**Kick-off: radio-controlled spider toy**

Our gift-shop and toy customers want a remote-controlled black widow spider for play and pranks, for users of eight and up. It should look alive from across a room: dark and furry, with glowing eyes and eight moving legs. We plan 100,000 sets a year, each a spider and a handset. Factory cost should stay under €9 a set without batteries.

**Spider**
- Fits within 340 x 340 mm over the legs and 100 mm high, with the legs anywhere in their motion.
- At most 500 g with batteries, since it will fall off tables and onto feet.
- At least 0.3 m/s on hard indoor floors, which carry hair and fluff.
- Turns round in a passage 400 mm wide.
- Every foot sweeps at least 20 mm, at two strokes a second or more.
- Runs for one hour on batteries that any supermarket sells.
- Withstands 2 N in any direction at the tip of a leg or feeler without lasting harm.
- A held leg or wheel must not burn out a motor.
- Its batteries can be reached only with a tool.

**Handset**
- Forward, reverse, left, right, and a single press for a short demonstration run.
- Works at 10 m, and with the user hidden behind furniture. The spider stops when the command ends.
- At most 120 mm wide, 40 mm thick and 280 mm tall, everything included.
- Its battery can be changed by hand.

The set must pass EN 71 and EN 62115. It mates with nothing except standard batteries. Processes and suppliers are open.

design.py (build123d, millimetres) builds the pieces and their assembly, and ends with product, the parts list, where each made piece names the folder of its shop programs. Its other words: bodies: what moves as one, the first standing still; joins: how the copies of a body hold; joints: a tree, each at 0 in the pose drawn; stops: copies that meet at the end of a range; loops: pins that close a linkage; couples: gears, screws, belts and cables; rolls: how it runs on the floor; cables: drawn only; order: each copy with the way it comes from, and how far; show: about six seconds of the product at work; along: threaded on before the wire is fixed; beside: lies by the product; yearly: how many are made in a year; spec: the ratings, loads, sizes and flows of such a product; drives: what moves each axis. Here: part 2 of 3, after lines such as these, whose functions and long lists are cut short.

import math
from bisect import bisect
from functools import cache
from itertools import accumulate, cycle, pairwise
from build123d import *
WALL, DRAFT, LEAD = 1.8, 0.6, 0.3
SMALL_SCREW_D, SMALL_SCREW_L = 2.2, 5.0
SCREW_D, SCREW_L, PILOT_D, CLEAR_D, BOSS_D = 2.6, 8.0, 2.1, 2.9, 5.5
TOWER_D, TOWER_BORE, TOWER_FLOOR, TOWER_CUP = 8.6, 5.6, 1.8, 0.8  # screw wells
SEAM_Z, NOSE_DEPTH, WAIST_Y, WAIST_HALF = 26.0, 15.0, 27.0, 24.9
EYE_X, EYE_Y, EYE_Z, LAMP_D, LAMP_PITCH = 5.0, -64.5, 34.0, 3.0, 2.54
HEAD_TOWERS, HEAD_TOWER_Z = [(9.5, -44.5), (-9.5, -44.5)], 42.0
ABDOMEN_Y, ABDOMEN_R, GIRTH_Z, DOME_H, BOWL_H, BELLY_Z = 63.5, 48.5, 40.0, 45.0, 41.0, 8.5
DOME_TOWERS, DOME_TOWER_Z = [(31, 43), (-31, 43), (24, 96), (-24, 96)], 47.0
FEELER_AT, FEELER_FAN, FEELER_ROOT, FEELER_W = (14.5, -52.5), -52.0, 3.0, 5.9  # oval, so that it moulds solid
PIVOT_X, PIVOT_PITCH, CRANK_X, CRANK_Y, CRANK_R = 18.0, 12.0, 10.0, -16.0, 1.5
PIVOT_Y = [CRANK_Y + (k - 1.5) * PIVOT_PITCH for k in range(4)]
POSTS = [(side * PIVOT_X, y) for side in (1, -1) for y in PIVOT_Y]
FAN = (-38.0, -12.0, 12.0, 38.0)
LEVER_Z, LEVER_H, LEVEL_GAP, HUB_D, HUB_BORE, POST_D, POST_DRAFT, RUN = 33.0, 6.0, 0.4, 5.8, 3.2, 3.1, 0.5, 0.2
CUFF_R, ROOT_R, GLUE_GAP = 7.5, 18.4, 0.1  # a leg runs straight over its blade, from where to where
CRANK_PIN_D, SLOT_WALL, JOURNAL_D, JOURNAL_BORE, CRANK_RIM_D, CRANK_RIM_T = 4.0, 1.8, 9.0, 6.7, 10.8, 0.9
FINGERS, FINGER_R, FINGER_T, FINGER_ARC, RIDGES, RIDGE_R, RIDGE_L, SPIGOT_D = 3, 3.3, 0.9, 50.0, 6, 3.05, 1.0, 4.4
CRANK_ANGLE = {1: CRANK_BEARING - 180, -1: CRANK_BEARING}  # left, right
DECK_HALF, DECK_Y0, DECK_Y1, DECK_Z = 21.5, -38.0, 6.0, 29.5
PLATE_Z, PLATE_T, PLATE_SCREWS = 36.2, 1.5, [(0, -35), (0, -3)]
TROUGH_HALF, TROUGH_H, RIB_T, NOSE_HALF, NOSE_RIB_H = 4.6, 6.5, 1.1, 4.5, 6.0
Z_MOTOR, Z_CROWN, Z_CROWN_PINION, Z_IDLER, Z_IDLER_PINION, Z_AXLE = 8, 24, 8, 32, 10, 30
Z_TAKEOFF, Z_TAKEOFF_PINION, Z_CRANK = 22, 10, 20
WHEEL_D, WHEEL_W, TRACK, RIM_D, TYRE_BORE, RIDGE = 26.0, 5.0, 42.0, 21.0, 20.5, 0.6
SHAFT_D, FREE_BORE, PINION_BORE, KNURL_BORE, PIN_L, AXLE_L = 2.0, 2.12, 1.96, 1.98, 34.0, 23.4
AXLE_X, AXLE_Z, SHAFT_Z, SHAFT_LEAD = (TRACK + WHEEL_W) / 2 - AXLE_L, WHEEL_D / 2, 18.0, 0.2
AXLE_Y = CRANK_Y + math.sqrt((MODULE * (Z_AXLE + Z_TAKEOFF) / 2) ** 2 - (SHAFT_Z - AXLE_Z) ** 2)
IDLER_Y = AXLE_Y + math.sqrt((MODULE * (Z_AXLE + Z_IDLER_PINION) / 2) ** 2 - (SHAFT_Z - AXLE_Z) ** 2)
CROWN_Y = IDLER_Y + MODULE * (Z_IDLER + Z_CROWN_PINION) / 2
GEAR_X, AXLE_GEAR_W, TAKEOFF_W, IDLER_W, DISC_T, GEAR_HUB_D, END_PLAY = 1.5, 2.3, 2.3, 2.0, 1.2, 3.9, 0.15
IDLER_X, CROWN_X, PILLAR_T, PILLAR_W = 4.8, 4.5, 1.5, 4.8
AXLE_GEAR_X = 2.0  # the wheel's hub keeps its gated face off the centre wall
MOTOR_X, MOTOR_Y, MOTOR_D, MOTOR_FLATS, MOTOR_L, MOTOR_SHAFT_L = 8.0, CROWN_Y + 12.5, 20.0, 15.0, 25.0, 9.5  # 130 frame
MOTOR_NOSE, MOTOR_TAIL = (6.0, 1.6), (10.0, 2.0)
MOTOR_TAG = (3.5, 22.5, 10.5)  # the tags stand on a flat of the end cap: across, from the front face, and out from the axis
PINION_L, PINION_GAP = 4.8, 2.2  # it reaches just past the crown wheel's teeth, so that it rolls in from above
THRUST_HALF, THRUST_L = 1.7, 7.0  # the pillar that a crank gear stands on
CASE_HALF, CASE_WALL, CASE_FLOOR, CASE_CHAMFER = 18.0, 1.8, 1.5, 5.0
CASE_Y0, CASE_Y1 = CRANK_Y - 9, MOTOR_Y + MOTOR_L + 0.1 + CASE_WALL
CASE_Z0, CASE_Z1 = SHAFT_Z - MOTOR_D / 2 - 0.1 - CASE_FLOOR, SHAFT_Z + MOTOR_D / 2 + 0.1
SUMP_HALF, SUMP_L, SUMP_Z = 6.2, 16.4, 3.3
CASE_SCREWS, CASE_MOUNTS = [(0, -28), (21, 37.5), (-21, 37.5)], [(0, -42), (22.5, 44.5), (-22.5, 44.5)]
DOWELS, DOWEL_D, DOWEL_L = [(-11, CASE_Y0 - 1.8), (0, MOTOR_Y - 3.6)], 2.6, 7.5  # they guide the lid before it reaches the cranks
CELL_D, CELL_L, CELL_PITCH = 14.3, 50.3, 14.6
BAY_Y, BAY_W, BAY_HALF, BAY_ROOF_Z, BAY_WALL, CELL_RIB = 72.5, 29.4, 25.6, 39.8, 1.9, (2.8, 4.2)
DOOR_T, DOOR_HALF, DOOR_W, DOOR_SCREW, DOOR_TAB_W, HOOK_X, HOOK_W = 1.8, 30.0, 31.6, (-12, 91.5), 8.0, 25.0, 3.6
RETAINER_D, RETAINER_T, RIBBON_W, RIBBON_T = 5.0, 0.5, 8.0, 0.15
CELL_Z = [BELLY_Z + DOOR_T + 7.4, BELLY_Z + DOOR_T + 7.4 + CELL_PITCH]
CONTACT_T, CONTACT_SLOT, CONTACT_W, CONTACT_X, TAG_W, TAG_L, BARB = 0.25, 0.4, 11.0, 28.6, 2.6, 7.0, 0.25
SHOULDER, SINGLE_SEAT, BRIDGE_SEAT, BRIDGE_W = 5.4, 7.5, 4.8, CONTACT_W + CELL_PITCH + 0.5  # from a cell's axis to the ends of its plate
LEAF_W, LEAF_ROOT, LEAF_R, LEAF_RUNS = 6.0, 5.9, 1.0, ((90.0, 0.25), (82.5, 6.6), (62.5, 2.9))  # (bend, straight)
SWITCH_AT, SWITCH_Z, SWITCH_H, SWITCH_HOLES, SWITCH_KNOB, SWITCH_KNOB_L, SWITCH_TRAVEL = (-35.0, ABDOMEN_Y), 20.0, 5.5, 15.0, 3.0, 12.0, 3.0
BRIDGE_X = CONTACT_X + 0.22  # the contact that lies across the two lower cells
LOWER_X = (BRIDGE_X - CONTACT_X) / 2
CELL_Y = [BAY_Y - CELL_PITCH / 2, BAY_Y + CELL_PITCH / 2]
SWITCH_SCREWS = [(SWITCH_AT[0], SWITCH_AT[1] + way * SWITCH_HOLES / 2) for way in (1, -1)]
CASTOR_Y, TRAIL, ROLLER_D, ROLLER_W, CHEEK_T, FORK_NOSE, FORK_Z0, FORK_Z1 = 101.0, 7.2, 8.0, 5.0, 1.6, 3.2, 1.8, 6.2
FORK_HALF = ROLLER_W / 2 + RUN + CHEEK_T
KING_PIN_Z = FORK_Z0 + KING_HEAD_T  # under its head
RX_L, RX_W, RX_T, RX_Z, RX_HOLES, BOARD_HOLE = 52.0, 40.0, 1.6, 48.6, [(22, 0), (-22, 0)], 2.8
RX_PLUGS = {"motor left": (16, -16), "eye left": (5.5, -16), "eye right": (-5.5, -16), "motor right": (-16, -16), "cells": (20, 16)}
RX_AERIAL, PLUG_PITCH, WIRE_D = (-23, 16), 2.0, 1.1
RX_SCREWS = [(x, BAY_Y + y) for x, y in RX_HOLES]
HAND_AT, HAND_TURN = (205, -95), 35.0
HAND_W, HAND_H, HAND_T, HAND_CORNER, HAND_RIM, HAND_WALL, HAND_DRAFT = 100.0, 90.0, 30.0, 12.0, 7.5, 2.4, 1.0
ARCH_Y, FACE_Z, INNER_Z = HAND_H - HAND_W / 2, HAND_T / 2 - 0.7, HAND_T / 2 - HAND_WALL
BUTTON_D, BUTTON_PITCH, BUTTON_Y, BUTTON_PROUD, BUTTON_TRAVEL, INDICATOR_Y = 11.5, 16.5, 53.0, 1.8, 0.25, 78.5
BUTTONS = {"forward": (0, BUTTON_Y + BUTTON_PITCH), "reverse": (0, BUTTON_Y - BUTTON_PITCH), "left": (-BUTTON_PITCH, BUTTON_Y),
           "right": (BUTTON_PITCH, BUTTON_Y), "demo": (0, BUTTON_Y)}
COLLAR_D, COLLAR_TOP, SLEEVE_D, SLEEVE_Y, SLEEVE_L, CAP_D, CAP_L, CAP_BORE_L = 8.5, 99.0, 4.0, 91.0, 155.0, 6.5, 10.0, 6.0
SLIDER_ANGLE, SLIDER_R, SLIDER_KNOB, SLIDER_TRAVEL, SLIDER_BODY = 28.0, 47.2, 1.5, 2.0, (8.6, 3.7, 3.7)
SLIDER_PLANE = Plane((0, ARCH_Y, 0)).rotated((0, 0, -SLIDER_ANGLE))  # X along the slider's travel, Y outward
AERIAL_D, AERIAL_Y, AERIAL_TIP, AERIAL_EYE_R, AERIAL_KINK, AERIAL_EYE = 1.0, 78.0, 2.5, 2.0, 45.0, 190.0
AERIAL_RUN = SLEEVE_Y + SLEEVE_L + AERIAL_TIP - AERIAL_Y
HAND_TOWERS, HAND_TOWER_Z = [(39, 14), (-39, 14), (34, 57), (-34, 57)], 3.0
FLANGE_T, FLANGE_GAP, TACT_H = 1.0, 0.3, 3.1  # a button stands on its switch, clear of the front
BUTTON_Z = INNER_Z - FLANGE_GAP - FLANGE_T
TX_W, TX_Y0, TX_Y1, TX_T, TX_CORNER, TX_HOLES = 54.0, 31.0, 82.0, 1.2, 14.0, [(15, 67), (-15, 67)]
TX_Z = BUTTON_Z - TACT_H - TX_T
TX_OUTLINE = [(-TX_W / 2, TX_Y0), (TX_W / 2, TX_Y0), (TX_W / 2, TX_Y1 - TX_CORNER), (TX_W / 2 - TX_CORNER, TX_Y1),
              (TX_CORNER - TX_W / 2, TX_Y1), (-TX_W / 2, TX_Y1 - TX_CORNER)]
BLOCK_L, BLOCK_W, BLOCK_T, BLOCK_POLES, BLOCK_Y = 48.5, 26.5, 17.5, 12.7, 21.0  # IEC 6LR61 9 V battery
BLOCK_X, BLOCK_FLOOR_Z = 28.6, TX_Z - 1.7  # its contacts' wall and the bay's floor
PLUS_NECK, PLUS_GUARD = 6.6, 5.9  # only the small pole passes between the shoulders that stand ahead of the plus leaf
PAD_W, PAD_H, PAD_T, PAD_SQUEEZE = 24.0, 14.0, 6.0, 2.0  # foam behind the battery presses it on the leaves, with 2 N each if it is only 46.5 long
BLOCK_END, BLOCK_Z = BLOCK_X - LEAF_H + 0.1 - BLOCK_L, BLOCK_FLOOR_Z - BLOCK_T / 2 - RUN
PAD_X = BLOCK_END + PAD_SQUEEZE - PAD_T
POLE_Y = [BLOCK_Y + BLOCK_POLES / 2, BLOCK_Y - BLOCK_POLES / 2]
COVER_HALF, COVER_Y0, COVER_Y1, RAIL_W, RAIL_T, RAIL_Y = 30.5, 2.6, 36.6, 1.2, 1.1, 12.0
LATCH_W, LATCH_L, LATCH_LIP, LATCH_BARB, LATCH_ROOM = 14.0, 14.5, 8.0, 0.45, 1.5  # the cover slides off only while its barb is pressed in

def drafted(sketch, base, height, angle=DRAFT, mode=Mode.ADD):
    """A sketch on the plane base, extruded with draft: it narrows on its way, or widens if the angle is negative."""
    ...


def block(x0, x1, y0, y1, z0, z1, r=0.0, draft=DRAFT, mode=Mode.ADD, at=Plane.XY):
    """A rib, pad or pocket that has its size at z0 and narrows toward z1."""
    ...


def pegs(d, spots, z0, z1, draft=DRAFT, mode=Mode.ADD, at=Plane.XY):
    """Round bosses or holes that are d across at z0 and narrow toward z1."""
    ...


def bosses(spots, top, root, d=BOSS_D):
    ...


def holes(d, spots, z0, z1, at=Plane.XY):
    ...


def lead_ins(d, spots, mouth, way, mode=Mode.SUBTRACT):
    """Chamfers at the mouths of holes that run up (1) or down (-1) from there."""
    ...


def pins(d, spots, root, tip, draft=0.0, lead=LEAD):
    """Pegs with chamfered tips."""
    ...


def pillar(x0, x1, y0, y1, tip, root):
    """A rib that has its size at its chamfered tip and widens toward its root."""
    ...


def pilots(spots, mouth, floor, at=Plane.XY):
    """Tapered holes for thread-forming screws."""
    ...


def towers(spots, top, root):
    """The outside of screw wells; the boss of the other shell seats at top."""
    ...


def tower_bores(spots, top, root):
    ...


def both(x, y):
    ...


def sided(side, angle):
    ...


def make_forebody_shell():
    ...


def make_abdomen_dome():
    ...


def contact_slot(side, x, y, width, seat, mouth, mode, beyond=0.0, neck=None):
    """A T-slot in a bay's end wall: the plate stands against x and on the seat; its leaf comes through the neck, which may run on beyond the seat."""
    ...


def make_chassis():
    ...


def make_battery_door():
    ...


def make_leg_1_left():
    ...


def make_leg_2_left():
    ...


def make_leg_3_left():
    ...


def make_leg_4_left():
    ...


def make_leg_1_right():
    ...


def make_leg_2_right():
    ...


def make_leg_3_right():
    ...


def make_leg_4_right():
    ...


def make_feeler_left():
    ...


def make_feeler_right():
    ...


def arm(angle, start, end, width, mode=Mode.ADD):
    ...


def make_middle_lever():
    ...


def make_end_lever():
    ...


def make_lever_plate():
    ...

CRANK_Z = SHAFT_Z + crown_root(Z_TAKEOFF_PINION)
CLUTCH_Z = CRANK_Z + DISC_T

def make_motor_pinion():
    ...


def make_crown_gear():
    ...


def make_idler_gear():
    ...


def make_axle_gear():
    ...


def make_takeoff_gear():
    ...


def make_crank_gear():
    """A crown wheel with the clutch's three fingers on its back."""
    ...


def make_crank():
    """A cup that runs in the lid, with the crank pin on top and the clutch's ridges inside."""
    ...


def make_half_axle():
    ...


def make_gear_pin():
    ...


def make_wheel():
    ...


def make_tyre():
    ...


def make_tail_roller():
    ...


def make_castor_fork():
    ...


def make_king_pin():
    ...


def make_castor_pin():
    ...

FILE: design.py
# ======== Gear case, split through the motors and the gear pins

def case_ribs(far, mode):
    """Centre wall, motor wall and the ribs beside the motors, from the split to the floor or the roof."""
    block(-GEAR_X + 0.25, GEAR_X - 0.25, CASE_Y0 + 1, MOTOR_Y - 1, SHAFT_Z, far, draft=-DRAFT, mode=mode)
    block(-CASE_HALF + 1, CASE_HALF - 1, MOTOR_Y - 1.8, MOTOR_Y - 0.15, SHAFT_Z, far, draft=-DRAFT, mode=mode)
    for side in (1, -1):
        block(side * (MOTOR_X + MOTOR_FLATS / 2 + 0.1), side * (CASE_HALF - 1), MOTOR_Y + 10, MOTOR_Y + 13, SHAFT_Z, far, draft=-DRAFT, mode=mode)


def case_seats(mode=Mode.SUBTRACT):
    pegs(SHAFT_D + 0.04, [(y, SHAFT_Z) for y in (CRANK_Y, IDLER_Y, CROWN_Y)], -PIN_L / 2 - 0.1, PIN_L / 2 + 0.1, 0, mode, Plane.YZ)
    pegs(MOTOR_NOSE[0] + 0.06, both(MOTOR_X, SHAFT_Z), -MOTOR_Y + 3, -MOTOR_Y - 1, 0, mode, Plane.XZ)
    pegs(MOTOR_TAIL[0] + 0.06, both(MOTOR_X, SHAFT_Z), -CASE_Y1 + 3, -CASE_Y1 - 1, 0, mode, Plane.XZ)


def tray(inset):
    with BuildPart() as part:
        block(inset - CASE_HALF, CASE_HALF - inset, CASE_Y0 + inset, CASE_Y1 - inset, SHAFT_Z, CASE_Z0 + inset * CASE_FLOOR / CASE_WALL)
        chamfer(part.faces().sort_by(Axis.Z)[0].edges().filter_by(Axis.Y), CASE_CHAMFER - 0.55 * inset)
    return part.part


def axle_slot(mode):
    pegs(FREE_BORE, [(AXLE_Y, AXLE_Z)], -CASE_HALF - 1, CASE_HALF + 1, 0, mode, Plane.YZ)
    block(-CASE_HALF - 1, CASE_HALF + 1, AXLE_Y - FREE_BORE / 2, AXLE_Y + FREE_BORE / 2, AXLE_Z, SHAFT_Z, draft=-1, mode=mode)


def seat_lead_ins(mode):
    """The mouths of the pins' seats and of the axles' slots."""
    for y, half, reach in (*((y, SHAFT_D / 2 - 0.1, PIN_L / 2) for y in (CRANK_Y, IDLER_Y, CROWN_Y)), (AXLE_Y, FREE_BORE / 2, CASE_HALF)):
        block(-reach, reach, y - half, y + half, SHAFT_Z - LEAD - 0.15, SHAFT_Z, draft=-45, mode=mode)


def tag_notches(way, mode):
    """The motors' tags and leads pass between the case (-1) and its lid (1)."""
    y = MOTOR_Y + MOTOR_TAG[1]
    for side in (1, -1):
        block(side * (CASE_HALF - CASE_WALL - 0.6), side * (CASE_HALF + 1), y - 2, y + 2, SHAFT_Z, SHAFT_Z + way * (MOTOR_TAG[0] + 2), draft=2, mode=mode)


def dowel_holes(mode):
    pegs(DOWEL_D + 0.1, DOWELS, SHAFT_Z, SHAFT_Z - DOWEL_L - 0.5, mode=mode)
    lead_ins(DOWEL_D + 0.1, DOWELS, SHAFT_Z, -1, mode)


def make_gear_case():
    floor, outboard = CASE_Z0 + CASE_FLOOR, AXLE_GEAR_X + AXLE_GEAR_W + 0.25
    with BuildPart() as room:
        add(tray(CASE_WALL))
        for side in (1, -1):
            block(0, side * outboard, AXLE_Y - SUMP_L / 2 + 1.4, AXLE_Y + SUMP_L / 2 - 1.4, floor, SUMP_Z + 1.3)
        case_ribs(SUMP_Z, Mode.SUBTRACT)
    with BuildPart() as spigots:
        pins(SPIGOT_D, both(CRANK_X, CRANK_Y), CRANK_Z - 0.05, CLUTCH_Z)
        with BuildSketch():
            with Locations(*both(CRANK_X, CRANK_Y)):
                Rectangle(2 * THRUST_HALF - 0.1, THRUST_L)
        extrude(amount=DECK_Z, mode=Mode.INTERSECT)
    with BuildPart() as part:
        add(tray(0))
        block(-SUMP_HALF, SUMP_HALF, AXLE_Y - SUMP_L / 2, AXLE_Y + SUMP_L / 2, CASE_Z0, SUMP_Z)
        for x, y in CASE_SCREWS:
            with BuildSketch(Plane.XY.offset(SHAFT_Z)) as ear:
                with Locations((x, y)):
                    arm(90 if x == 0 else sided(x, 180), 0, 1.6, BOSS_D + 0.4)
            extrude(ear.sketch, -1.6)
        add(room.part, mode=Mode.SUBTRACT)
        chamfer([edge for wire in part.faces().sort_by(Axis.Z)[-1].inner_wires() for edge in wire.edges()], LEAD)
        bosses(CASE_SCREWS, CASE_Z1, SHAFT_Z)
        pilots(CASE_SCREWS, CASE_Z1, SHAFT_Z)
        pegs(BOSS_D, DOWELS[:1], SHAFT_Z, SHAFT_Z - DOWEL_L - 0.5)
        bosses(DOWELS[1:], SHAFT_Z, floor)
        dowel_holes(Mode.SUBTRACT)
        for side in (1, -1):  # pillars keep the gears in their places
            pillar(side * (outboard + 0.1), side * (outboard + PILLAR_T), AXLE_Y - PILLAR_W / 2, AXLE_Y + 0.5, AXLE_Z - 0.1, floor)
            pillar(side * (CROWN_X - END_PLAY - PILLAR_T + 0.2), side * (CROWN_X - END_PLAY), CROWN_Y - PILLAR_W / 2, CROWN_Y + PILLAR_W / 2, SHAFT_Z, floor)
        seat_lead_ins(Mode.SUBTRACT)
        add(spigots.part)
        for side in (1, -1):  # slotted pillars carry the crank gears, and their spigots centre them
            block(side * (CRANK_X - THRUST_HALF + 0.05), side * (CRANK_X + THRUST_HALF), CRANK_Y - THRUST_L / 2, CRANK_Y + THRUST_L / 2, CRANK_Z - 0.05, floor, draft=-DRAFT)
            block(side * (CRANK_X - 3), side * (CRANK_X + 3), CRANK_Y - SHAFT_D / 2 - 0.02, CRANK_Y + SHAFT_D / 2 + 0.02, SHAFT_Z, CLUTCH_Z, draft=-3, mode=Mode.SUBTRACT)
        case_seats()
        axle_slot(Mode.SUBTRACT)
        tag_notches(-1, Mode.SUBTRACT)
    return part.part


def make_gear_case_lid():
    cranks = both(CRANK_X, CRANK_Y)
    with BuildPart() as part:
        block(-CASE_HALF, CASE_HALF, CASE_Y0, CASE_Y1, SHAFT_Z, CASE_Z1, draft=-DRAFT)
        block(CASE_WALL - CASE_HALF, CASE_HALF - CASE_WALL, CASE_Y0 + CASE_WALL, CASE_Y1 - CASE_WALL, SHAFT_Z, CASE_Z1, mode=Mode.SUBTRACT)
        case_ribs(CASE_Z1, Mode.ADD)
        with BuildSketch(Plane.XY.offset(CASE_Z1)) as deck:
            with Locations((0, (CASE_Y0 + CASE_Y1 + 0.4) / 2)):
                Rectangle(2 * CASE_HALF + 0.6, CASE_Y1 + 0.4 - CASE_Y0)
            with Locations((0, (DECK_Y0 + DECK_Y1) / 2)):
                RectangleRounded(2 * DECK_HALF, DECK_Y1 - DECK_Y0, 3.5)
            with Locations((0, (CASE_SCREWS[1][1] + CASE_MOUNTS[1][1]) / 2)):
                RectangleRounded(2 * CASE_MOUNTS[1][0] + 6.4, CASE_MOUNTS[1][1] - CASE_SCREWS[1][1] + 6.4, 3)
            with Locations(CASE_MOUNTS[0]):
                arm(90, 1, 5, 2 * NOSE_HALF + 0.4)
        extrude(deck.sketch, DECK_Z - CASE_Z1)
        for x0, x1 in ((CASE_HALF - CASE_WALL, CASE_HALF), (CASE_WALL - CASE_HALF, -CASE_HALF), (-GEAR_X + 0.25, GEAR_X - 0.25)):
            block(x0, x1, AXLE_Y - SHAFT_D / 2, AXLE_Y + SHAFT_D / 2, SHAFT_Z, AXLE_Z + FREE_BORE / 2)  # tongues that close the axles' bearings
        chamfer(part.edges().group_by(Axis.Z)[0], LEAD)
        bosses(DOWELS, SHAFT_Z, CASE_Z1, DOWEL_D + 1.4)
        pins(DOWEL_D, DOWELS, SHAFT_Z, SHAFT_Z - DOWEL_L, DRAFT, 0.5)
        mouth = CLUTCH_Z + CRANK_RIM_T + END_PLAY
        bosses(cranks, mouth, CASE_Z1, JOURNAL_D + 2.4)
        for side in (1, -1):  # webs join the cranks' bearings to the walls
            block(side * CRANK_X, side * (CASE_HALF - 1), CRANK_Y - 3.2, CRANK_Y + 3.2, mouth, CASE_Z1, draft=-DRAFT)
        pegs(JOURNAL_D + 0.1, cranks, DECK_Z, CRANK_Z, -DRAFT, Mode.SUBTRACT)
        lead_ins(JOURNAL_D + RUN, cranks, mouth, 1)
        tag_notches(1, Mode.SUBTRACT)
        pegs(HUB_D - 1, POSTS, DECK_Z, LEVER_Z - LEVER_H / 2 - 0.05, 0)
        pegs(POST_D, POSTS, DECK_Z, PLATE_Z + PLATE_T + 0.7, POST_DRAFT)
        chamfer(part.edges().group_by(Axis.Z)[-1], 0.5)
        for side in (1, -1):  # ribs carry the front lug
            block(side * (NOSE_HALF - RIB_T), side * NOSE_HALF, CASE_MOUNTS[0][1] + 1, CASE_Y0 + 1, CASE_Z1, CASE_Z1 - NOSE_RIB_H)
        bosses(PLATE_SCREWS, PLATE_Z, DECK_Z)
        pilots(PLATE_SCREWS, PLATE_Z, DECK_Z - 0.4)
        holes(CLEAR_D, CASE_SCREWS + CASE_MOUNTS, CASE_Z1, DECK_Z)
        case_seats()
    return part.part


# ======== Cell contacts and boards

def leaf_flat():
    """Where each bend of a leaf lies in the flat, and where the leaf ends, from the axis of its cell."""
    lines, run = [], LEAF_ROOT
    for angle, straight in LEAF_RUNS:
        allowance = math.radians(angle) * (LEAF_R + CONTACT_T / 2)
        lines.append(run + allowance / 2)
        run += allowance + straight
    return lines, run


def contact(outline, leaves):
    """A plate with a leaf folded back over it for each cell; a leaf is the x and y of its cell, and the way to its fold."""
    with BuildSketch(Plane.XZ) as leaf:
        with BuildLine():
            run = Line((SHOULDER - 1, CONTACT_T / 2), (LEAF_ROOT, CONTACT_T / 2))
            for angle, straight in LEAF_RUNS:
                bend = JernArc(run @ 1, run % 1, LEAF_R + CONTACT_T / 2, angle)
                run = Line(bend @ 1, bend @ 1 + (bend % 1) * straight)
        trace(line_width=CONTACT_T)
    with BuildPart() as part:
        with BuildSketch():
            Polygon(*outline, align=None)
        extrude(amount=CONTACT_T, dir=(0, 0, 1))
        for x, y, way in leaves:
            extrude(leaf.sketch.moved(Pos(x, y) * Rot(0, 0, 90 - 90 * way)), LEAF_W / 2, both=True)
    return part.part


def plate_end(x, half, barbed):
    """Half the outline of a plate's end at x, from its edge inward."""
    way = math.copysign(1, x)
    barb = [(x - 2.7 * way, half), (x - 2.5 * way, half + BARB), (x - way, half)] if barbed else []
    return [*barb, (x - 0.6 * way, half), (x, half - 0.6)]


def symmetric(half):
    return half + [(x, -y) for x, y in reversed(half)]


DOUBLE_END, TAG_END = CELL_PITCH / 2 + SHOULDER, -SINGLE_SEAT - TAG_L
DOUBLE = (symmetric(plate_end(DOUBLE_END, CONTACT_W / 2, True)[::-1] + plate_end(-DOUBLE_END, CONTACT_W / 2, True)),
          [(way * CELL_PITCH / 2, 0, way) for way in (1, -1)])
BRIDGE = (symmetric(plate_end(SHOULDER, BRIDGE_W / 2, False)[::-1] + plate_end(-BRIDGE_SEAT, BRIDGE_W / 2, True)),
          [(0, way * CELL_PITCH / 2, 1) for way in (1, -1)])
SINGLE = (symmetric(plate_end(SHOULDER, CONTACT_W / 2, False)[::-1] + plate_end(-SINGLE_SEAT, CONTACT_W / 2, True)
                    + [(-SINGLE_SEAT, TAG_W / 2)] + plate_end(TAG_END, TAG_W / 2, False)), [(0, 0, 1)])


@cache
def make_double_contact():
    return contact(*DOUBLE)


def make_bridge_contact():
    return contact(*BRIDGE)


@cache
def make_single_contact():
    return contact(*SINGLE)


def make_receiver_board():
    with BuildPart() as part:
        block(-RX_L / 2, RX_L / 2, -RX_W / 2, RX_W / 2, 0, RX_T, draft=0)
        holes(BOARD_HOLE, RX_HOLES, 0, RX_T)
    return part.part


def make_transmitter_board():
    with BuildPart() as part:
        with BuildSketch():
            Polygon(*TX_OUTLINE, align=None)
        extrude(amount=TX_T)
        holes(BOARD_HOLE, TX_HOLES, 0, TX_T)
        holes(0.9, both(LAMP_PITCH / 2, INDICATOR_Y), 0, TX_T)
    return part.part


# ======== Handset

def d_outline(inset, z=0.0):
    with BuildSketch(Plane.XY.offset(z)) as outline:
        with BuildLine():
            half = HAND_W / 2 - inset
            FilletPolyline((half, ARCH_Y), (half, inset), (-half, inset), (-half, ARCH_Y), radius=HAND_CORNER - inset)
            ThreePointArc((half, ARCH_Y), (0, ARCH_Y + half), (-half, ARCH_Y))
        make_face()
    return outline.sketch


@cache
def handset_half(side, inset=0.0):
    """The front (1) or back (-1) of the case as a solid, inset from its skin."""
    with BuildPart() as part:
        drafted(d_outline(inset), Plane.XY, side * (HAND_T / 2 - inset), HAND_DRAFT)
        fillet(part.faces().sort_by(Axis.Z)[-1 if side > 0 else 0].edges(), HAND_RIM - inset)
    return part.part


def handset_shell(side):
    """A half of the case with its half of the aerial's collar and of the slider's notch."""
    with BuildPart() as part:
        add(handset_half(side))
        with BuildPart(mode=Mode.PRIVATE) as collar:
            pegs(COLLAR_D, [(0, 0)], 1.5 - HAND_H, -COLLAR_TOP, 0, at=Plane.XZ)
            fillet(collar.edges().sort_by(Axis.Y)[-1], 0.8)
            split(bisect_by=Plane((0, 0, 0), z_dir=(0, 0, side)))
        add(collar.part)
        add(handset_half(side, HAND_WALL), mode=Mode.SUBTRACT)
        holes(SLEEVE_D + GLUE_GAP / 2, [(0, 0)], -SLEEVE_Y, -COLLAR_TOP, Plane.XZ)
        holes(AERIAL_D + 0.4, [(0, 0)], -SLEEVE_Y, 5 - HAND_H, Plane.XZ)
        block(-1.5 - SLIDER_TRAVEL / 2, 1.5 + SLIDER_TRAVEL / 2, SLIDER_R, HAND_W, 0, side * 1.3, draft=0, mode=Mode.SUBTRACT, at=SLIDER_PLANE)
    return part.part


def handset_lip(grow, mode):
    """The back's lip, which enters the front; it stops short of the collar and the slider."""
    with BuildSketch() as ring:
        add(d_outline(HAND_WALL - 1.1 - grow))
        add(d_outline(HAND_WALL + 10 * grow), mode=Mode.SUBTRACT)
        with Locations((0, HAND_H), SLIDER_PLANE.from_local_coords((0, SLIDER_R, 0))):
            Circle(7 - grow, mode=Mode.SUBTRACT)
    extrude(ring.sketch, 1.6 + grow, dir=(0, 0, 1), mode=mode)


def make_handset_front():
    with BuildPart() as fittings:
        bosses(HAND_TOWERS, HAND_TOWER_Z, HAND_T / 2)
        block(-2, 2, SLIDER_R - 3, SLIDER_R - 1.5, SLIDER_BODY[2] / 2 + 0.05, HAND_T / 2, draft=-DRAFT, at=SLIDER_PLANE)  # keeps the switch down
        add(handset_half(1, 1.5), mode=Mode.INTERSECT)
    with BuildPart() as part:
        add(handset_shell(1))
        handset_lip(0.1, Mode.SUBTRACT)
        drafted(d_outline(HAND_RIM + 1.0, FACE_Z), Plane.XY.offset(FACE_Z), 1, -40, Mode.SUBTRACT)  # sunk face
        add(fittings.part)
        pilots(HAND_TOWERS, HAND_TOWER_Z, HAND_TOWER_Z + 8)
        holes(BUTTON_D + 0.4, BUTTONS.values(), INNER_Z - 1, HAND_T)
        holes(LAMP_D + RUN, [(0, INDICATOR_Y)], INNER_Z - 1, HAND_T)
    return part.part


def block_bay(mode):
    """What the outside of the mould forms in the back: bay, contact slots, the cover's recess and the room in which its latch bends."""
    with BuildPart(mode=Mode.PRIVATE) as bay:
        block(PAD_X + 0.1, BLOCK_X - 1.9, BLOCK_Y - BLOCK_W / 2 - RUN, BLOCK_Y + BLOCK_W / 2 + RUN, BLOCK_FLOOR_Z, -INNER_Z, draft=-DRAFT)
        block(BLOCK_X - PLUS_GUARD, BLOCK_X, POLE_Y[0] - PLUS_NECK / 2 - 1.5, POLE_Y[0] + PLUS_NECK / 2 + 1.5, BLOCK_FLOOR_Z, 1 - INNER_Z, mode=Mode.SUBTRACT)
    add(bay.part, mode=mode)
    for y, neck in zip(POLE_Y, (PLUS_NECK, None)):
        contact_slot(1, BLOCK_X, y, CONTACT_W, BLOCK_Z + SINGLE_SEAT, -INNER_Z, mode, neck=neck)
        block(BLOCK_X - 1, BLOCK_X, y - TAG_W / 2 - RUN, y + TAG_W / 2 + RUN, BLOCK_Z + SINGLE_SEAT - 0.5, TX_Z, draft=0, mode=mode)
    block(-LATCH_W / 2 - RUN, LATCH_W / 2 + RUN, BLOCK_Y, COVER_Y1 + RUN, LATCH_ROOM - INNER_Z, -HAND_T, draft=0, mode=mode)
    block(-COVER_HALF - RUN, COVER_HALF + RUN, -1, COVER_Y1 + RUN, -INNER_Z, -HAND_T, draft=0, mode=mode)
    block(-COVER_HALF - RAIL_W - RUN, COVER_HALF + RAIL_W + RUN, -1, RAIL_Y, -INNER_Z, -HAND_T, draft=0, mode=mode)


def cover_grooves(mode):
    """What the inside of the mould forms: grooves for the cover's rails, and the pocket that its latch snaps into."""
    under = -INNER_Z - RAIL_T - 0.15
    for side in (1, -1):
        block(side * (COVER_HALF + RUN), side * (COVER_HALF + RAIL_W + RUN), RAIL_Y, COVER_Y1 + RUN, under, 1.5 - INNER_Z, draft=0, mode=mode)
    block(-LATCH_W / 2 - RUN, LATCH_W / 2 + RUN, COVER_Y1 + RUN, COVER_Y1 + LATCH_L + 0.5, under, LATCH_ROOM - INNER_Z, draft=0, mode=mode)


def latch_window(mode):
    block(-LATCH_W / 2 - RUN, LATCH_W / 2 + RUN, COVER_Y1 + LATCH_LIP, COVER_Y1 + LATCH_L + 0.5, -INNER_Z, -HAND_T, draft=0, mode=mode)


def make_handset_back():
    length, depth, height = SLIDER_BODY
    with BuildPart() as fittings:
        towers(HAND_TOWERS, HAND_TOWER_Z, -HAND_T / 2)
        bosses(TX_HOLES, TX_Z, -HAND_T / 2)
        bosses([(0, AERIAL_Y)], -AERIAL_D / 2, -HAND_T / 2)
        block(PAD_X - 1.5, BLOCK_X + 1.5, BLOCK_Y - BLOCK_W / 2 - 1.8, BLOCK_Y + BLOCK_W / 2 + 1.8, TX_Z, -INNER_Z, 1, -DRAFT)
        block(-COVER_HALF - 3, COVER_HALF + 3, 0, COVER_Y1 + 1.8, 1.4 - INNER_Z, -INNER_Z - 0.5, draft=0)  # the cover's seat
        # the switch's cradle
        block(-2, 2, SLIDER_R - depth - 1.4, SLIDER_R + 2, -height / 2, -HAND_T / 2, draft=-DRAFT, at=SLIDER_PLANE)
        for way in (1, -1):
            block(way * (length / 2 + 0.1), way * (length / 2 + 1.5), SLIDER_R - depth - 1.4, SLIDER_R + 2, 0, -HAND_T / 2, draft=-DRAFT, at=SLIDER_PLANE)
            block(way * (length / 2 - 0.9), way * (length / 2 + 1), SLIDER_R - depth - 1.4, SLIDER_R - depth - 0.1, 0, -HAND_T / 2, draft=-DRAFT, at=SLIDER_PLANE)
        with BuildPart(mode=Mode.PRIVATE) as room:
            add(handset_half(-1, 1.5))
            block(-HAND_W, HAND_W, 0, HAND_H, 0, HAND_T, draft=0)
        add(room.part, mode=Mode.INTERSECT)
    with BuildPart() as part:
        add(handset_shell(-1))
        handset_lip(0, Mode.ADD)
        add(fittings.part)
        block_bay(Mode.SUBTRACT)
        cover_grooves(Mode.SUBTRACT)
        latch_window(Mode.SUBTRACT)
        tower_bores(HAND_TOWERS, HAND_TOWER_Z, -HAND_T)
        pilots(TX_HOLES, TX_Z, -INNER_Z)
        pilots([(0, AERIAL_Y)], 0, -INNER_Z + 1)
    return part.part


def make_battery_cover():
    rail = -INNER_Z - RAIL_T
    with BuildPart() as part:
        block(-COVER_HALF, COVER_HALF, COVER_Y0, COVER_Y1, -INNER_Z - 0.05, -HAND_T, draft=0)
        block(-COVER_HALF - RAIL_W, COVER_HALF + RAIL_W, COVER_Y0, RAIL_Y - RUN, -INNER_Z - 0.05, -HAND_T, draft=0)
        add(handset_half(-1), mode=Mode.INTERSECT)
        block(-COVER_HALF - RAIL_W, COVER_HALF + RAIL_W, RAIL_Y - 1, COVER_Y1, -INNER_Z - 0.05, rail, draft=0)
        block(-LATCH_W / 2, LATCH_W / 2, COVER_Y1 - 1, COVER_Y1 + LATCH_L, -INNER_Z - 0.05, rail, draft=0)
        with BuildSketch(Plane.YZ) as barb:
            with Locations((COVER_Y1, rail)):  # square behind, flat for a finger, and ramped ahead
                Polygon((LATCH_LIP + RUN, 0), (LATCH_LIP + RUN, -LATCH_BARB - 0.15), (LATCH_L - 2.5, -LATCH_BARB - 0.15), (LATCH_L, 0), align=None)
        extrude(barb.sketch, LATCH_W / 2, both=True)
        for k in range(4):  # thumb grip
            block(-7, 7, COVER_Y1 - 4 - 2.4 * k, COVER_Y1 - 5.2 - 2.4 * k, 0.4 - HAND_T / 2, -HAND_T, draft=0, mode=Mode.SUBTRACT)
    return part.part


@cache
def make_button():
    top = FACE_Z + BUTTON_PROUD - BUTTON_Z
    with BuildPart() as part:
        pegs(BUTTON_D + 2, [(0, 0)], 0, FLANGE_T, 0)
        pegs(BUTTON_D, [(0, 0)], FLANGE_T, top)
        fillet(part.edges().sort_by(Axis.Z)[-1], 1.2)
        pegs(BUTTON_D - 2.8, [(0, 0)], 0, top - 1.5, 2, Mode.SUBTRACT)
        pegs(2.4, [(0, 0)], 0, top - 1.5, -2)  # presses the switch
    return part.part

def aerial_path():
    """From the tip down through the collar, aside and round the screw at the origin."""
    kink = math.radians(AERIAL_KINK)
    slant = (AERIAL_EYE_R * math.cos(kink) - AERIAL_EYE_R * (1 - math.cos(kink))) / math.sin(kink)
    start = 2 * AERIAL_EYE_R * math.sin(kink) + slant * math.cos(kink)
    with BuildLine() as path:
        down = Line((0, AERIAL_RUN), (0, start))
        bend = JernArc(down @ 1, down % 1, AERIAL_EYE_R, AERIAL_KINK)
        aside = Line(bend @ 1, bend @ 1 + (bend % 1) * slant)
        JernArc(aside @ 1, aside % 1, AERIAL_EYE_R, -AERIAL_EYE)
    return path.line, AERIAL_RUN - start, slant


def make_aerial_wire():
    with BuildPart() as part:
        with BuildSketch(Plane.XZ.offset(-AERIAL_RUN)):
            Circle(AERIAL_D / 2)
        sweep(path=Wire(aerial_path()[0].edges()))
    return part.part


def make_aerial_sleeve():
    with BuildPart() as part:
        pegs(SLEEVE_D, [(0, 0)], 0, SLEEVE_L, 0)
        holes(AERIAL_D + 1, [(0, 0)], 0, SLEEVE_L)
    return part.part


def make_aerial_cap():
    with BuildPart() as part:
        pegs(CAP_D, [(0, 0)], 0, CAP_L)
        fillet(part.edges().sort_by(Axis.Z)[-1], 2.0)
        holes(SLEEVE_D + GLUE_GAP / 2, [(0, 0)], 0, CAP_BORE_L)
        holes(AERIAL_D + GLUE_GAP / 2, [(0, 0)], CAP_BORE_L, CAP_BORE_L + AERIAL_TIP + 0.1)
    return part.part


# ======== Bought parts

def tapping_screw(d, length):
    head, high = 1.9 * d, 0.83 * d
    with BuildPart() as part:
        pegs(head, [(0, 0)], 0, high, 0)
        fillet(part.edges().sort_by(Axis.Z)[-1], 0.35 * d)
        pegs(d, [(0, 0)], 0, 0.8 * d - length, 0)
        pegs(d, [(0, 0)], 0.8 * d - length, -length, 26.5)
        for w, l in ((0.1 * d, 0.5 * d), (0.5 * d, 0.1 * d)):  # cross recess
            block(-w, w, -l, l, high, 0.35 * high, draft=0, mode=Mode.SUBTRACT)
    return part.part


@cache
def make_screw():
    return tapping_screw(SCREW_D, SCREW_L)


@cache
def make_switch_screw():
    return tapping_screw(SMALL_SCREW_D, SMALL_SCREW_L)


def make_screw_retainer():
    with BuildPart() as part:
        pegs(RETAINER_D, [(0, 0)], 0, RETAINER_T, 0)
        holes(SCREW_D - 0.06, [(0, 0)], 0, RETAINER_T)
    return part.part


def make_pull_ribbon():
    """It is glued to the bay's front wall and runs round behind the inner cells; its tail lies on the outer ones."""
    top, bottom = BAY_ROOF_Z - RIBBON_T, BELLY_Z + DOOR_T + RIBBON_T / 2 + 0.05
    wall = lambda way, z: (way * (BAY_W / 2 + (BAY_ROOF_Z - z) * math.tan(math.radians(DRAFT)) - RIBBON_T / 2), z)
    with BuildPart() as part:
        with BuildSketch(Plane.YZ):
            with BuildLine():
                FilletPolyline(wall(-1, bottom + 1), wall(-1, top), wall(1, top), wall(1, bottom), (-CELL_PITCH / 2, bottom), radius=5)
            trace(line_width=RIBBON_T)
        extrude(amount=RIBBON_W / 2, both=True)
    return part.part


@cache
def make_motor():
    with BuildPart() as part:
        with BuildSketch():
            Circle(MOTOR_D / 2)
            Rectangle(MOTOR_D, MOTOR_FLATS, mode=Mode.INTERSECT)
        extrude(amount=-MOTOR_L)
        pegs(MOTOR_NOSE[0], [(0, 0)], 0, MOTOR_NOSE[1], 0)
        pegs(MOTOR_TAIL[0], [(0, 0)], -MOTOR_L, -MOTOR_L - MOTOR_TAIL[1], 0)
        x, z, reach = MOTOR_TAG
        for way in (1, -1):
            block(way * x - 0.2, way * x + 0.2, -MOTOR_FLATS / 2, -reach, -z - 1, 1 - z, draft=0)
        holes(SHAFT_D + 0.06, [(0, 0)], -MOTOR_L, MOTOR_NOSE[1])
    return part.part


@cache
def make_motor_rotor():
    with BuildPart() as part:
        pegs(SHAFT_D, [(0, 0)], 0.1 - MOTOR_L, MOTOR_SHAFT_L, 0)
    return part.part


@cache
def make_aa_cell():
    with BuildPart() as part:
        pegs(CELL_D, [(0, 0)], 0, CELL_L - 1.2, 0)
        chamfer(part.edges().filter_by(GeomType.CIRCLE), 0.4)
        pegs(5.1, [(0, 0)], CELL_L - 1.2, CELL_L, 0)
    return part.part


def make_block_battery():
    with BuildPart() as part:
        block(-BLOCK_W / 2, BLOCK_W / 2, -BLOCK_T / 2, BLOCK_T / 2, 0, BLOCK_L - 2.6, 2, 0)
        for way, d in ((1, 5.8), (-1, 8.4)):
            pegs(d, [(way * BLOCK_POLES / 2, 0)], BLOCK_L - 2.6, BLOCK_L, 0)
    return part.part


def make_battery_pad():
    with BuildPart() as part:
        block(-PAD_W / 2, PAD_W / 2, -PAD_H / 2, PAD_H / 2, 0, PAD_T, draft=0)
    return part.part


def lamp(legs):
    with BuildPart() as part:
        pegs(LAMP_D, [(0, 0)], 1, 5.16, 0)
        fillet(part.edges().sort_by(Axis.Z)[-1], 1.4)
        pegs(3.8, [(0, 0)], 0, 1, 0)
        for x in (LAMP_PITCH / 2, -LAMP_PITCH / 2):
            block(x - 0.25, x + 0.25, -0.25, 0.25, -legs, 0, draft=0)
    return part.part


@cache
def make_eye_lamp():
    return lamp(4.0)


def make_indicator_lamp():
    return lamp(4.0)


def make_power_switch():
    """Slide switch with a two-hole flange; its knob hangs under z = 0."""
    with BuildPart() as part:
        block(-SWITCH_HOLES / 2 - 2.2, SWITCH_HOLES / 2 + 2.2, -2.8, 2.8, 0, 0.5, 1, 0)
        block(-5.2, 5.2, -2.8, 2.8, 0, SWITCH_H, draft=0)
        for x in (-3, 0, 3):
            block(x - 0.2, x + 0.2, -0.7, 0.7, SWITCH_H, SWITCH_H + 3, draft=0)
        holes(SMALL_SCREW_D + RUN, both(SWITCH_HOLES / 2, 0), 0, 0.5)
        reach = (SWITCH_KNOB + SWITCH_TRAVEL) / 2
        block(-reach, reach, -1.55, 1.55, 0, 3, draft=0, mode=Mode.SUBTRACT)
        block(-reach - 1.2, reach + 1.2, -2.05, 2.05, 0.95, 3.05, draft=0, mode=Mode.SUBTRACT)
    return part.part


def make_power_switch_knob():
    with BuildPart() as part:
        block(-SWITCH_KNOB / 2, SWITCH_KNOB / 2, -1.5, 1.5, -SWITCH_KNOB_L, 1, draft=0)
        block(-SWITCH_KNOB / 2 - 1, SWITCH_KNOB / 2 + 1, -2, 2, 1, 3, draft=0)
    return part.part


def make_handset_switch():
    """Sub-miniature slide switch; its knob points along +Y from y = 0."""
    length, depth, height = SLIDER_BODY
    reach = (SLIDER_KNOB + SLIDER_TRAVEL) / 2
    with BuildPart() as part:
        block(-length / 2, length / 2, -depth, 0, -height / 2, height / 2, draft=0)
        for x in (-2.5, 0, 2.5):
            block(x - 0.25, x + 0.25, -depth - 3.5, -depth, -0.2, 0.2, draft=0)
        block(-reach, reach, -1, 0, -SLIDER_KNOB / 2 - 0.05, SLIDER_KNOB / 2 + 0.05, draft=0, mode=Mode.SUBTRACT)
        block(-reach - 1, reach + 1, -2.05, -0.55, -1.45, 1.45, draft=0, mode=Mode.SUBTRACT)
    return part.part


def make_handset_switch_knob():
    with BuildPart() as part:
        block(-SLIDER_KNOB / 2, SLIDER_KNOB / 2, -1, 5, -SLIDER_KNOB / 2, SLIDER_KNOB / 2, draft=0)
        block(-SLIDER_KNOB / 2 - 0.8, SLIDER_KNOB / 2 + 0.8, -2, -0.6, -1.4, 1.4, draft=0)
    return part.part


@cache
def make_tact_switch():
    with BuildPart() as part:
        block(-3, 3, -3, 3, 0, TACT_H - 0.8, draft=0)
        for x in (-3.5, 3.5):
            for y in (-2.25, 2.25):
                block(x - 0.5, x + 0.5, y - 0.35, y + 0.35, 0, 0.3, draft=0)
        holes(3.1, [(0, 0)], 1, TACT_H)
        holes(4.1, [(0, 0)], 1.2 - BUTTON_TRAVEL, 1.8)
    return part.part


@cache
def make_tact_plunger():
    with BuildPart() as part:
        pegs(4, [(0, 0)], 1.2, 1.8, 0)
        pegs(3, [(0, 0)], 1.8, TACT_H, 0)
    return part.part


# ======== Places

def swings(side):
    """How far each lever of a side stands off mid-swing, toward the tail, at its crank's angle."""
    pin = Vector(CRANK_X, CRANK_Y) + Vector(CRANK_R, 0).rotate(Axis.Z, CRANK_ANGLE[side])
    middle = [math.degrees(math.atan2(y - pin.Y, PIVOT_X - pin.X) - math.atan2(y - CRANK_Y, PIVOT_X - CRANK_X)) for y in PIVOT_Y[1:3]]
    ends = [-math.degrees(math.atan2(math.sin(math.radians(a)), 2 - math.cos(math.radians(a)))) for a in middle]
    return [ends[0], *middle, ends[1]]


def leg_place(side, k):
    return Pos(side * PIVOT_X, PIVOT_Y[k], LEVER_Z) * Rot(0, 0, sided(side, FAN[k] + swings(side)[k]))


def feeler_place(side):
    return Pos(side * FEELER_AT[0], FEELER_AT[1], SEAM_Z) * Rot(0, 0, sided(side, FEELER_FAN))


def lever_place(side, k):
    return leg_place(side, k) * Rot(180 if (k > 1) == (side > 0) else 0, 0, 0)


def meshed(turn, z, z_next, dy, dz):
    """The angle of the next gear, which lies dy, dz away, so that their teeth interlock."""
    line = math.degrees(math.atan2(dz, dy))
    return line + 180 + 180 / z_next - (turn - line) * z / z_next


TAKEOFF_TURN = 90 + 180 / Z_TAKEOFF_PINION + (CRANK_ANGLE[1] - 180) * Z_CRANK / Z_TAKEOFF_PINION
AXLE_TURN = meshed(TAKEOFF_TURN, Z_TAKEOFF, Z_AXLE, AXLE_Y - CRANK_Y, AXLE_Z - SHAFT_Z)
IDLER_TURN = meshed(AXLE_TURN, Z_AXLE, Z_IDLER_PINION, IDLER_Y - AXLE_Y, SHAFT_Z - AXLE_Z)
CROWN_TURN = meshed(IDLER_TURN, Z_IDLER, Z_CROWN_PINION, 1, 0)
MOTOR_TURN = 180 / Z_MOTOR + CROWN_TURN * Z_CROWN / Z_MOTOR
SIDES = {"left": 1, "right": -1}


def on_shaft(side, x, y, z, turn=0.0):
    return Plane((side * x, y, z), x_dir=(0, 1, 0), z_dir=(side, 0, 0)).location * Rot(0, 0, side * turn)


def motor_place(side):
    return Plane((side * MOTOR_X, MOTOR_Y, SHAFT_Z), x_dir=(0, 0, side), z_dir=(0, -1, 0)).location


def pinion_place(side):
    return Plane((side * MOTOR_X, MOTOR_Y - PINION_GAP, SHAFT_Z), x_dir=(side, 0, 0), z_dir=(0, -1, 0)).location * Rot(0, 0, side * MOTOR_TURN)


def crank_place(side, z):
    return Pos(side * CRANK_X, CRANK_Y, z) * Rot(0, 0, sided(side, CRANK_ANGLE[side]))


def contact_place(side, x, y, z):
    return Plane((side * x, y, z), x_dir=(0, 0, -1), z_dir=(-side, 0, 0)).location


def from_below(spots, z):
    return [Pos(x, y, z) * Rot(180, 0, 0) for x, y in spots]


def from_above(spots, z):
    return [Pos(x, y, z) for x, y in spots]


CELLS = [(1, 0, CELL_Y[0], CELL_Z[1]), (-1, 0, CELL_Y[1], CELL_Z[1]), (-1, LOWER_X, CELL_Y[0], CELL_Z[0]), (1, LOWER_X, CELL_Y[1], CELL_Z[0])]  # plus end, x, y, z
SWITCH = Pos(*SWITCH_AT, SWITCH_Z) * Rot(0, 0, 90)
HANDSET = Pos(*HAND_AT, 0) * Rot(0, 0, HAND_TURN) * Rot(90, 0, 0)
TX_TOP, SLIDER = TX_Z + TX_T, SLIDER_PLANE.location * Pos(0, SLIDER_R, 0)

if __name__ == "__main__":
    assembly = Compound(children=[
        Location() * make_chassis(),  # Chassis-1
        Location() * make_forebody_shell(),  # Forebody shell-1
        Location() * make_abdomen_dome(),  # Abdomen dome-1
        Location() * make_battery_door(),  # Battery door-1
        Location() * make_gear_case(),  # Gear case-1
        Location() * make_gear_case_lid(),  # Gear case lid-1
        Pos(0, 0, PLATE_Z) * make_lever_plate(),  # Lever plate-1
        leg_place(1, 0) * make_leg_1_left(),  # Leg 1 left-1
        leg_place(1, 1) * make_leg_2_left(),  # Leg 2 left-1
        leg_place(1, 2) * make_leg_3_left(),  # Leg 3 left-1
        leg_place(1, 3) * make_leg_4_left(),  # Leg 4 left-1
        leg_place(-1, 0) * make_leg_1_right(),  # Leg 1 right-1
        leg_place(-1, 1) * make_leg_2_right(),  # Leg 2 right-1
        leg_place(-1, 2) * make_leg_3_right(),  # Leg 3 right-1
        leg_place(-1, 3) * make_leg_4_right(),  # Leg 4 right-1
        feeler_place(1) * make_feeler_left(),  # Feeler left-1
        feeler_place(-1) * make_feeler_right(),  # Feeler right-1
        *[lever_place(side, k) * make_middle_lever() for side in (1, -1) for k in (1, 2)],  # Middle lever
        *[lever_place(side, k) * make_end_lever() for side in (1, -1) for k in (0, 3)],  # End lever
        *[motor_place(side) * make_motor() for side in (1, -1)],  # Motor
        *[motor_place(side) * make_motor_rotor() for side in (1, -1)],  # Motor rotor
        *[pinion_place(side) * make_motor_pinion() for side in (1, -1)],  # Motor pinion
        *[on_shaft(side, CROWN_X, CROWN_Y, SHAFT_Z, CROWN_TURN) * make_crown_gear() for side in (1, -1)],  # Crown gear
        *[on_shaft(side, GEAR_X, IDLER_Y, SHAFT_Z, IDLER_TURN) * make_idler_gear() for side in (1, -1)],  # Idler gear
        *[on_shaft(side, AXLE_GEAR_X, AXLE_Y, AXLE_Z, AXLE_TURN) * make_axle_gear() for side in (1, -1)],  # Axle gear
        *[on_shaft(side, GEAR_X, CRANK_Y, SHAFT_Z, TAKEOFF_TURN) * make_takeoff_gear() for side in (1, -1)],  # Take-off gear
        *[crank_place(side, CRANK_Z) * make_crank_gear() for side in (1, -1)],  # Crank gear
        *[crank_place(side, CLUTCH_Z) * make_crank() for side in (1, -1)],  # Crank
        *[on_shaft(1, -PIN_L / 2, y, SHAFT_Z) * make_gear_pin() for y in (CRANK_Y, IDLER_Y, CROWN_Y)],  # Pin
        *[on_shaft(side, AXLE_X, AXLE_Y, AXLE_Z) * make_half_axle() for side in (1, -1)],  # Half axle
        *[on_shaft(side, TRACK / 2, AXLE_Y, AXLE_Z) * make_wheel() for side in (1, -1)],  # Wheel
        *[on_shaft(side, TRACK / 2, AXLE_Y, AXLE_Z) * make_tyre() for side in (1, -1)],  # Tyre
        Pos(0, CASTOR_Y, 0) * make_castor_fork(),  # Castor fork-1
        Pos(0, CASTOR_Y, KING_PIN_Z) * make_king_pin(),  # King pin-1
        on_shaft(1, -FORK_HALF, CASTOR_Y + TRAIL, ROLLER_D / 2) * make_castor_pin(),  # Castor pin-1
        on_shaft(1, 0, CASTOR_Y + TRAIL, ROLLER_D / 2) * make_tail_roller(),  # Tail roller-1
        *[Pos(x, 0, 0) * on_shaft(side, -CELL_L / 2, y, z) * make_aa_cell() for side, x, y, z in CELLS],  # AA cell
        *[contact_place(-1, CONTACT_X, y, sum(CELL_Z) / 2) * make_double_contact() for y in CELL_Y],  # Double contact
        contact_place(1, BRIDGE_X, BAY_Y, CELL_Z[0]) * make_bridge_contact(),  # Bridge contact-1
        *[contact_place(1, CONTACT_X, y, CELL_Z[1]) * make_single_contact() for y in CELL_Y],  # Single contact
        Pos(0, BAY_Y, 0) * make_pull_ribbon(),  # Pull ribbon-1
        Pos(0, BAY_Y, RX_Z) * make_receiver_board(),  # Receiver board-1
        SWITCH * make_power_switch(),  # Power switch-1
        SWITCH * Pos(SWITCH_TRAVEL / 2, 0, 0) * make_power_switch_knob(),  # Power switch knob-1
        *[Pos(x, y + 1.05, EYE_Z) * Rot(90, 0, 0) * make_eye_lamp() for x, y in both(EYE_X, EYE_Y)],  # Eye lamp
        *[at * make_screw() for at in from_above(CASE_SCREWS + CASE_MOUNTS, DECK_Z)],  # Case screw
        *[at * make_screw() for at in from_above(PLATE_SCREWS, PLATE_Z + PLATE_T)],  # Plate screw
        *[at * make_screw() for at in from_below(HEAD_TOWERS, HEAD_TOWER_Z - TOWER_FLOOR) + from_below(DOME_TOWERS, DOME_TOWER_Z - TOWER_FLOOR)],  # Shell screw
        *[at * make_screw() for at in from_above(RX_SCREWS, RX_Z + RX_T) + [HANDSET * at for at in from_above(TX_HOLES, TX_TOP)]],  # Board screw
        *[at * make_screw() for at in from_below([DOOR_SCREW], BELLY_Z)],  # Door screw
        Pos(*DOOR_SCREW, BELLY_Z + DOOR_T) * make_screw_retainer(),  # Screw retainer-1
        *[at * make_switch_screw() for at in from_above(SWITCH_SCREWS, SWITCH_Z + 0.5)],  # Switch screw
        HANDSET * make_handset_back(),  # Handset back-1
        HANDSET * make_handset_front(),  # Handset front-1
        HANDSET * make_battery_cover(),  # Battery cover-1
        HANDSET * Pos(0, 0, TX_Z) * make_transmitter_board(),  # Transmitter board-1
        *[HANDSET * at * make_button() for at in from_above(BUTTONS.values(), BUTTON_Z)],  # Button
        *[HANDSET * at * make_tact_switch() for at in from_above(BUTTONS.values(), TX_TOP)],  # Tact switch
        *[HANDSET * at * make_tact_plunger() for at in from_above(BUTTONS.values(), TX_TOP)],  # Tact plunger
        HANDSET * Pos(0, INDICATOR_Y, TX_TOP + 1.4) * make_indicator_lamp(),  # Indicator lamp-1
        HANDSET * SLIDER * make_handset_switch(),  # Handset switch-1
        HANDSET * SLIDER * Pos(SLIDER_TRAVEL / 2, 0, 0) * make_handset_switch_knob(),  # Handset switch knob-1
        HANDSET * Pos(0, AERIAL_Y, 0) * make_aerial_wire(),  # Aerial wire-1
        HANDSET * Pos(0, SLEEVE_Y, 0) * Rot(-90, 0, 0) * make_aerial_sleeve(),  # Aerial sleeve-1
        HANDSET * Pos(0, SLEEVE_Y + SLEEVE_L - CAP_BORE_L, 0) * Rot(-90, 0, 0) * make_aerial_cap(),  # Aerial cap-1
        HANDSET * Pos(0, AERIAL_Y, AERIAL_D / 2) * make_screw(),  # Aerial screw-1
        *[HANDSET * contact_place(1, BLOCK_X, y, BLOCK_Z) * make_single_contact() for y in POLE_Y],  # Single contact
        HANDSET * on_shaft(1, PAD_X, BLOCK_Y, BLOCK_Z) * make_battery_pad(),  # Battery pad-1
        HANDSET * on_shaft(1, BLOCK_END, BLOCK_Y - RUN, BLOCK_Z) * make_block_battery(),  # 9 V battery-1
        *[HANDSET * at * make_screw() for at in from_below(HAND_TOWERS, HAND_TOWER_Z - TOWER_FLOOR)],  # Handset screw
    ])


# ======== The product

def copies(name, first, last):
    return [f"{name}-{n}" for n in range(first, last + 1)]


def spot(*xyz, place=Location()):
    return [round(v, 3) for v in (place * Pos(*xyz)).position]


def heading(*xyz, place=Location()):
    return [round(v, 5) for v in (place * Pos(*xyz)).position - place.position]


def made(folder, material, finish, **more):
    return {"folder": folder, "material": material, "finish": finish, **more}


def put(names, way=None, travel=None, **more):
    return {"put": [names] if isinstance(names, str) else names, **({"from": way, "travel": travel} if way else {}), **more}


def wire(colour, *points, place=Location()):
    return {"d": WIRE_D, "finish": f"{colour} plastic", "through": [["frame", spot(*p, place=place), heading(*way, place=place)] for p, way in points]}


def to_plug(name, pin, dx, dy):
    """The last stretch of a lead: it rises dx, dy from its plug, arches over, and goes down to pin 1 or 2 on the receiver."""
    x, y, z, span = RX_PLUGS[name][0] + (pin - 1.5) * PLUG_PITCH, BAY_Y + RX_PLUGS[name][1], RX_Z + 9, math.hypot(dx, dy)
    return [((x + dx, y + dy, z), UP), ((x + dx / 2, y + dy / 2, z + span / 2), [-dx / span, -dy / span, 0]), ((x, y, z), DOWN), ((x, y, RX_Z + RX_T), DOWN)]


UP, DOWN, AHEAD, ASTERN = [0, 0, 1], [0, 0, -1], [0, -1, 0], [0, 1, 0]
FACE, BACK, TOP, FOOT = (heading(*way, place=HANDSET) for way in (UP, DOWN, ASTERN, AHEAD))
FLOCK = "#16161a felt"
BLACK, GEAR = "#141416 plastic", "#f2f0e6 plastic"
MOTOR, TACT = "130-size brushed DC motor 6 V 2 W 9000 rpm, knurled shaft", "tact switch 6 x 6 x 3.1, 12 V 50 mA"
POWER_SWITCH, HAND_SWITCH = "flanged slide switch 12 V 2 A, holes 15 mm, knob 12 mm", "slide switch SS12D00G5, 12 V 0.3 A"
SCREW = {"bought": f"TAPPING {SCREW_D}x{SCREW_L:g}"}
RATIO = Z_CROWN / Z_MOTOR * Z_IDLER / Z_CROWN_PINION * Z_AXLE / Z_IDLER_PINION

pieces = {
    "Chassis": made("chassis", "ABS", FLOCK),
    "Forebody shell": made("forebody_shell", "ABS", FLOCK),
    "Abdomen dome": made("abdomen_dome", "ABS", FLOCK),
    "Battery door": made("battery_door", "ABS", BLACK),
    "Gear case": made("gear_case", "ABS", "#3a3a3e plastic"),
    "Gear case lid": made("gear_case_lid", "ABS", "#3a3a3e plastic"),
    "Lever plate": made("lever_plate", "ABS", "#3a3a3e plastic"),
    **{f"Leg {k} {name}": made(f"leg_{k}_{name}", "PVC", FLOCK) for name in SIDES for k in (1, 2, 3, 4)},
    **{f"Feeler {name}": made(f"feeler_{name}", "PVC", FLOCK) for name in SIDES},
    "Middle lever": made("middle_lever", "PA6", BLACK),
    "End lever": made("end_lever", "PA6", BLACK),
    "Motor pinion": made("motor_pinion", "acetal (POM)", GEAR),
    "Crown gear": made("crown_gear", "acetal (POM)", GEAR),
    "Idler gear": made("idler_gear", "acetal (POM)", GEAR),
    "Axle gear": made("axle_gear", "acetal (POM)", GEAR),
    "Take-off gear": made("takeoff_gear", "acetal (POM)", GEAR),
    "Crank gear": made("crank_gear", "acetal (POM)", GEAR),
    "Crank": made("crank", "acetal (POM)", GEAR),
    "Pin": made("pin", "cold-heading steel C10C", "nickel"),
    "Half axle": made("half_axle", "cold-heading steel C10C", "nickel"),
    "Wheel": made("wheel", "ABS", BLACK),
    "Tyre": made("tyre", "rubber NR", "black rubber"),
    "Tail roller": made("tail_roller", "acetal (POM)", BLACK),
    "Castor fork": made("castor_fork", "acetal (POM)", BLACK),
    "King pin": made("king_pin", "cold-heading steel C10C", "nickel"),
    "Castor pin": made("castor_pin", "cold-heading steel C10C", "nickel"),
    **{f"{kind} contact": made(f"{kind.lower()}_contact", "stainless spring steel 301", "nickel", flexible=True) for kind in ("Double", "Bridge", "Single")},
    "Receiver board": made("receiver_board", "FR4", "green"),
    "Transmitter board": made("transmitter_board", "FR4", "green"),
    "Handset back": made("handset_back", "ABS", BLACK),
    "Handset front": made("handset_front", "ABS", BLACK),
    "Battery cover": made("battery_cover", "ABS", BLACK),
    "Button": made("button", "ABS", "white plastic"),
    "Aerial wire": made("aerial_wire", "stainless steel 304", "stainless steel"),
    "Aerial sleeve": made("aerial_sleeve", "PVC", "white plastic"),
    "Aerial cap": made("aerial_cap", "PVC", BLACK),
    "Motor": {"bought": MOTOR, "finish": "zinc steel", "material": "steel", "grams": 16},
    "Motor rotor": {"bought": MOTOR, "finish": "steel", "material": "steel", "grams": 0.9},
    "AA cell": {"bought": "CELL AA", "grams": 23},
    "9 V battery": {"bought": "alkaline battery 6LR61 9 V", "finish": "#2a2a2e paint", "material": "steel", "grams": 45},
    "Battery pad": {"bought": f"self-adhesive foam pad {PAD_W:g} x {PAD_H:g} x {PAD_T:g}", "finish": "black foam", "material": "foam", "grams": 0.15},
    "Pull ribbon": {"bought": f"woven polyester ribbon {RIBBON_W:g} mm", "finish": "black fabric", "material": "fabric", "grams": 0.1},
    "Screw retainer": {"bought": f"nylon retaining washer for a {SCREW_D} screw, {RETAINER_D:g} x {RETAINER_T}", "finish": "white plastic", "material": "PA6", "grams": 0.01},
    "Eye lamp": {"bought": "LED 3", "finish": "#2a6cff plastic"},
    "Indicator lamp": {"bought": "LED 3", "finish": "#c0181e plastic"},
    "Power switch": {"bought": POWER_SWITCH, "finish": "nickel", "material": "steel", "grams": 1.2},
    "Power switch knob": {"bought": POWER_SWITCH, "finish": BLACK, "material": "PA6", "grams": 0.2},
    "Handset switch": {"bought": HAND_SWITCH, "finish": "nickel", "material": "steel", "grams": 0.4},
    "Handset switch knob": {"bought": HAND_SWITCH, "finish": BLACK, "material": "PA6", "grams": 0.1},
    "Tact switch": {"bought": TACT, "finish": "nickel", "material": "steel", "grams": 0.15},
    "Tact plunger": {"bought": TACT, "finish": BLACK, "material": "PA6", "grams": 0.03},
    "Switch screw": {"bought": f"TAPPING {SMALL_SCREW_D}x{SMALL_SCREW_L:g}"},
    **{f"{use} screw": SCREW for use in ("Case", "Plate", "Shell", "Board", "Door", "Aerial", "Handset")},
}
bodies, joints, couples, loops, stops, drives, cables = {"frame": ["Chassis-1"]}, [], [], [], [], [], []
joins = [
    ["King pin-1", "Chassis-1", "press"], ["Castor pin-1", "Castor fork-1", "snap"],
    ["Screw retainer-1", "Door screw-1", "press"],  # it grips the thread, and keeps the screw in the open door
    ["Pull ribbon-1", "Chassis-1", "glue"], ["Battery pad-1", "Handset back-1", "glue"],
    ["9 V battery-1", "Handset back-1", "rests"],  # it is squeezed between the pad and the contacts, under the cover
    *[[name, "Chassis-1", "press"] for name in copies("Double contact", 1, 2) + copies("Single contact", 1, 2) + ["Bridge contact-1"]],
    *[[name, "Handset back-1", "press"] for name in copies("Single contact", 3, 4)],
    *[[name, "Transmitter board-1", "solder"] for name in copies("Tact switch", 1, 5) + ["Indicator lamp-1"]],
    ["Aerial sleeve-1", "Handset back-1", "glue"], ["Aerial cap-1", "Aerial sleeve-1", "glue"], ["Aerial cap-1", "Aerial wire-1", "glue"],
    ["Battery cover-1", "Handset back-1", "snap"],
]
sub_assemblies = []
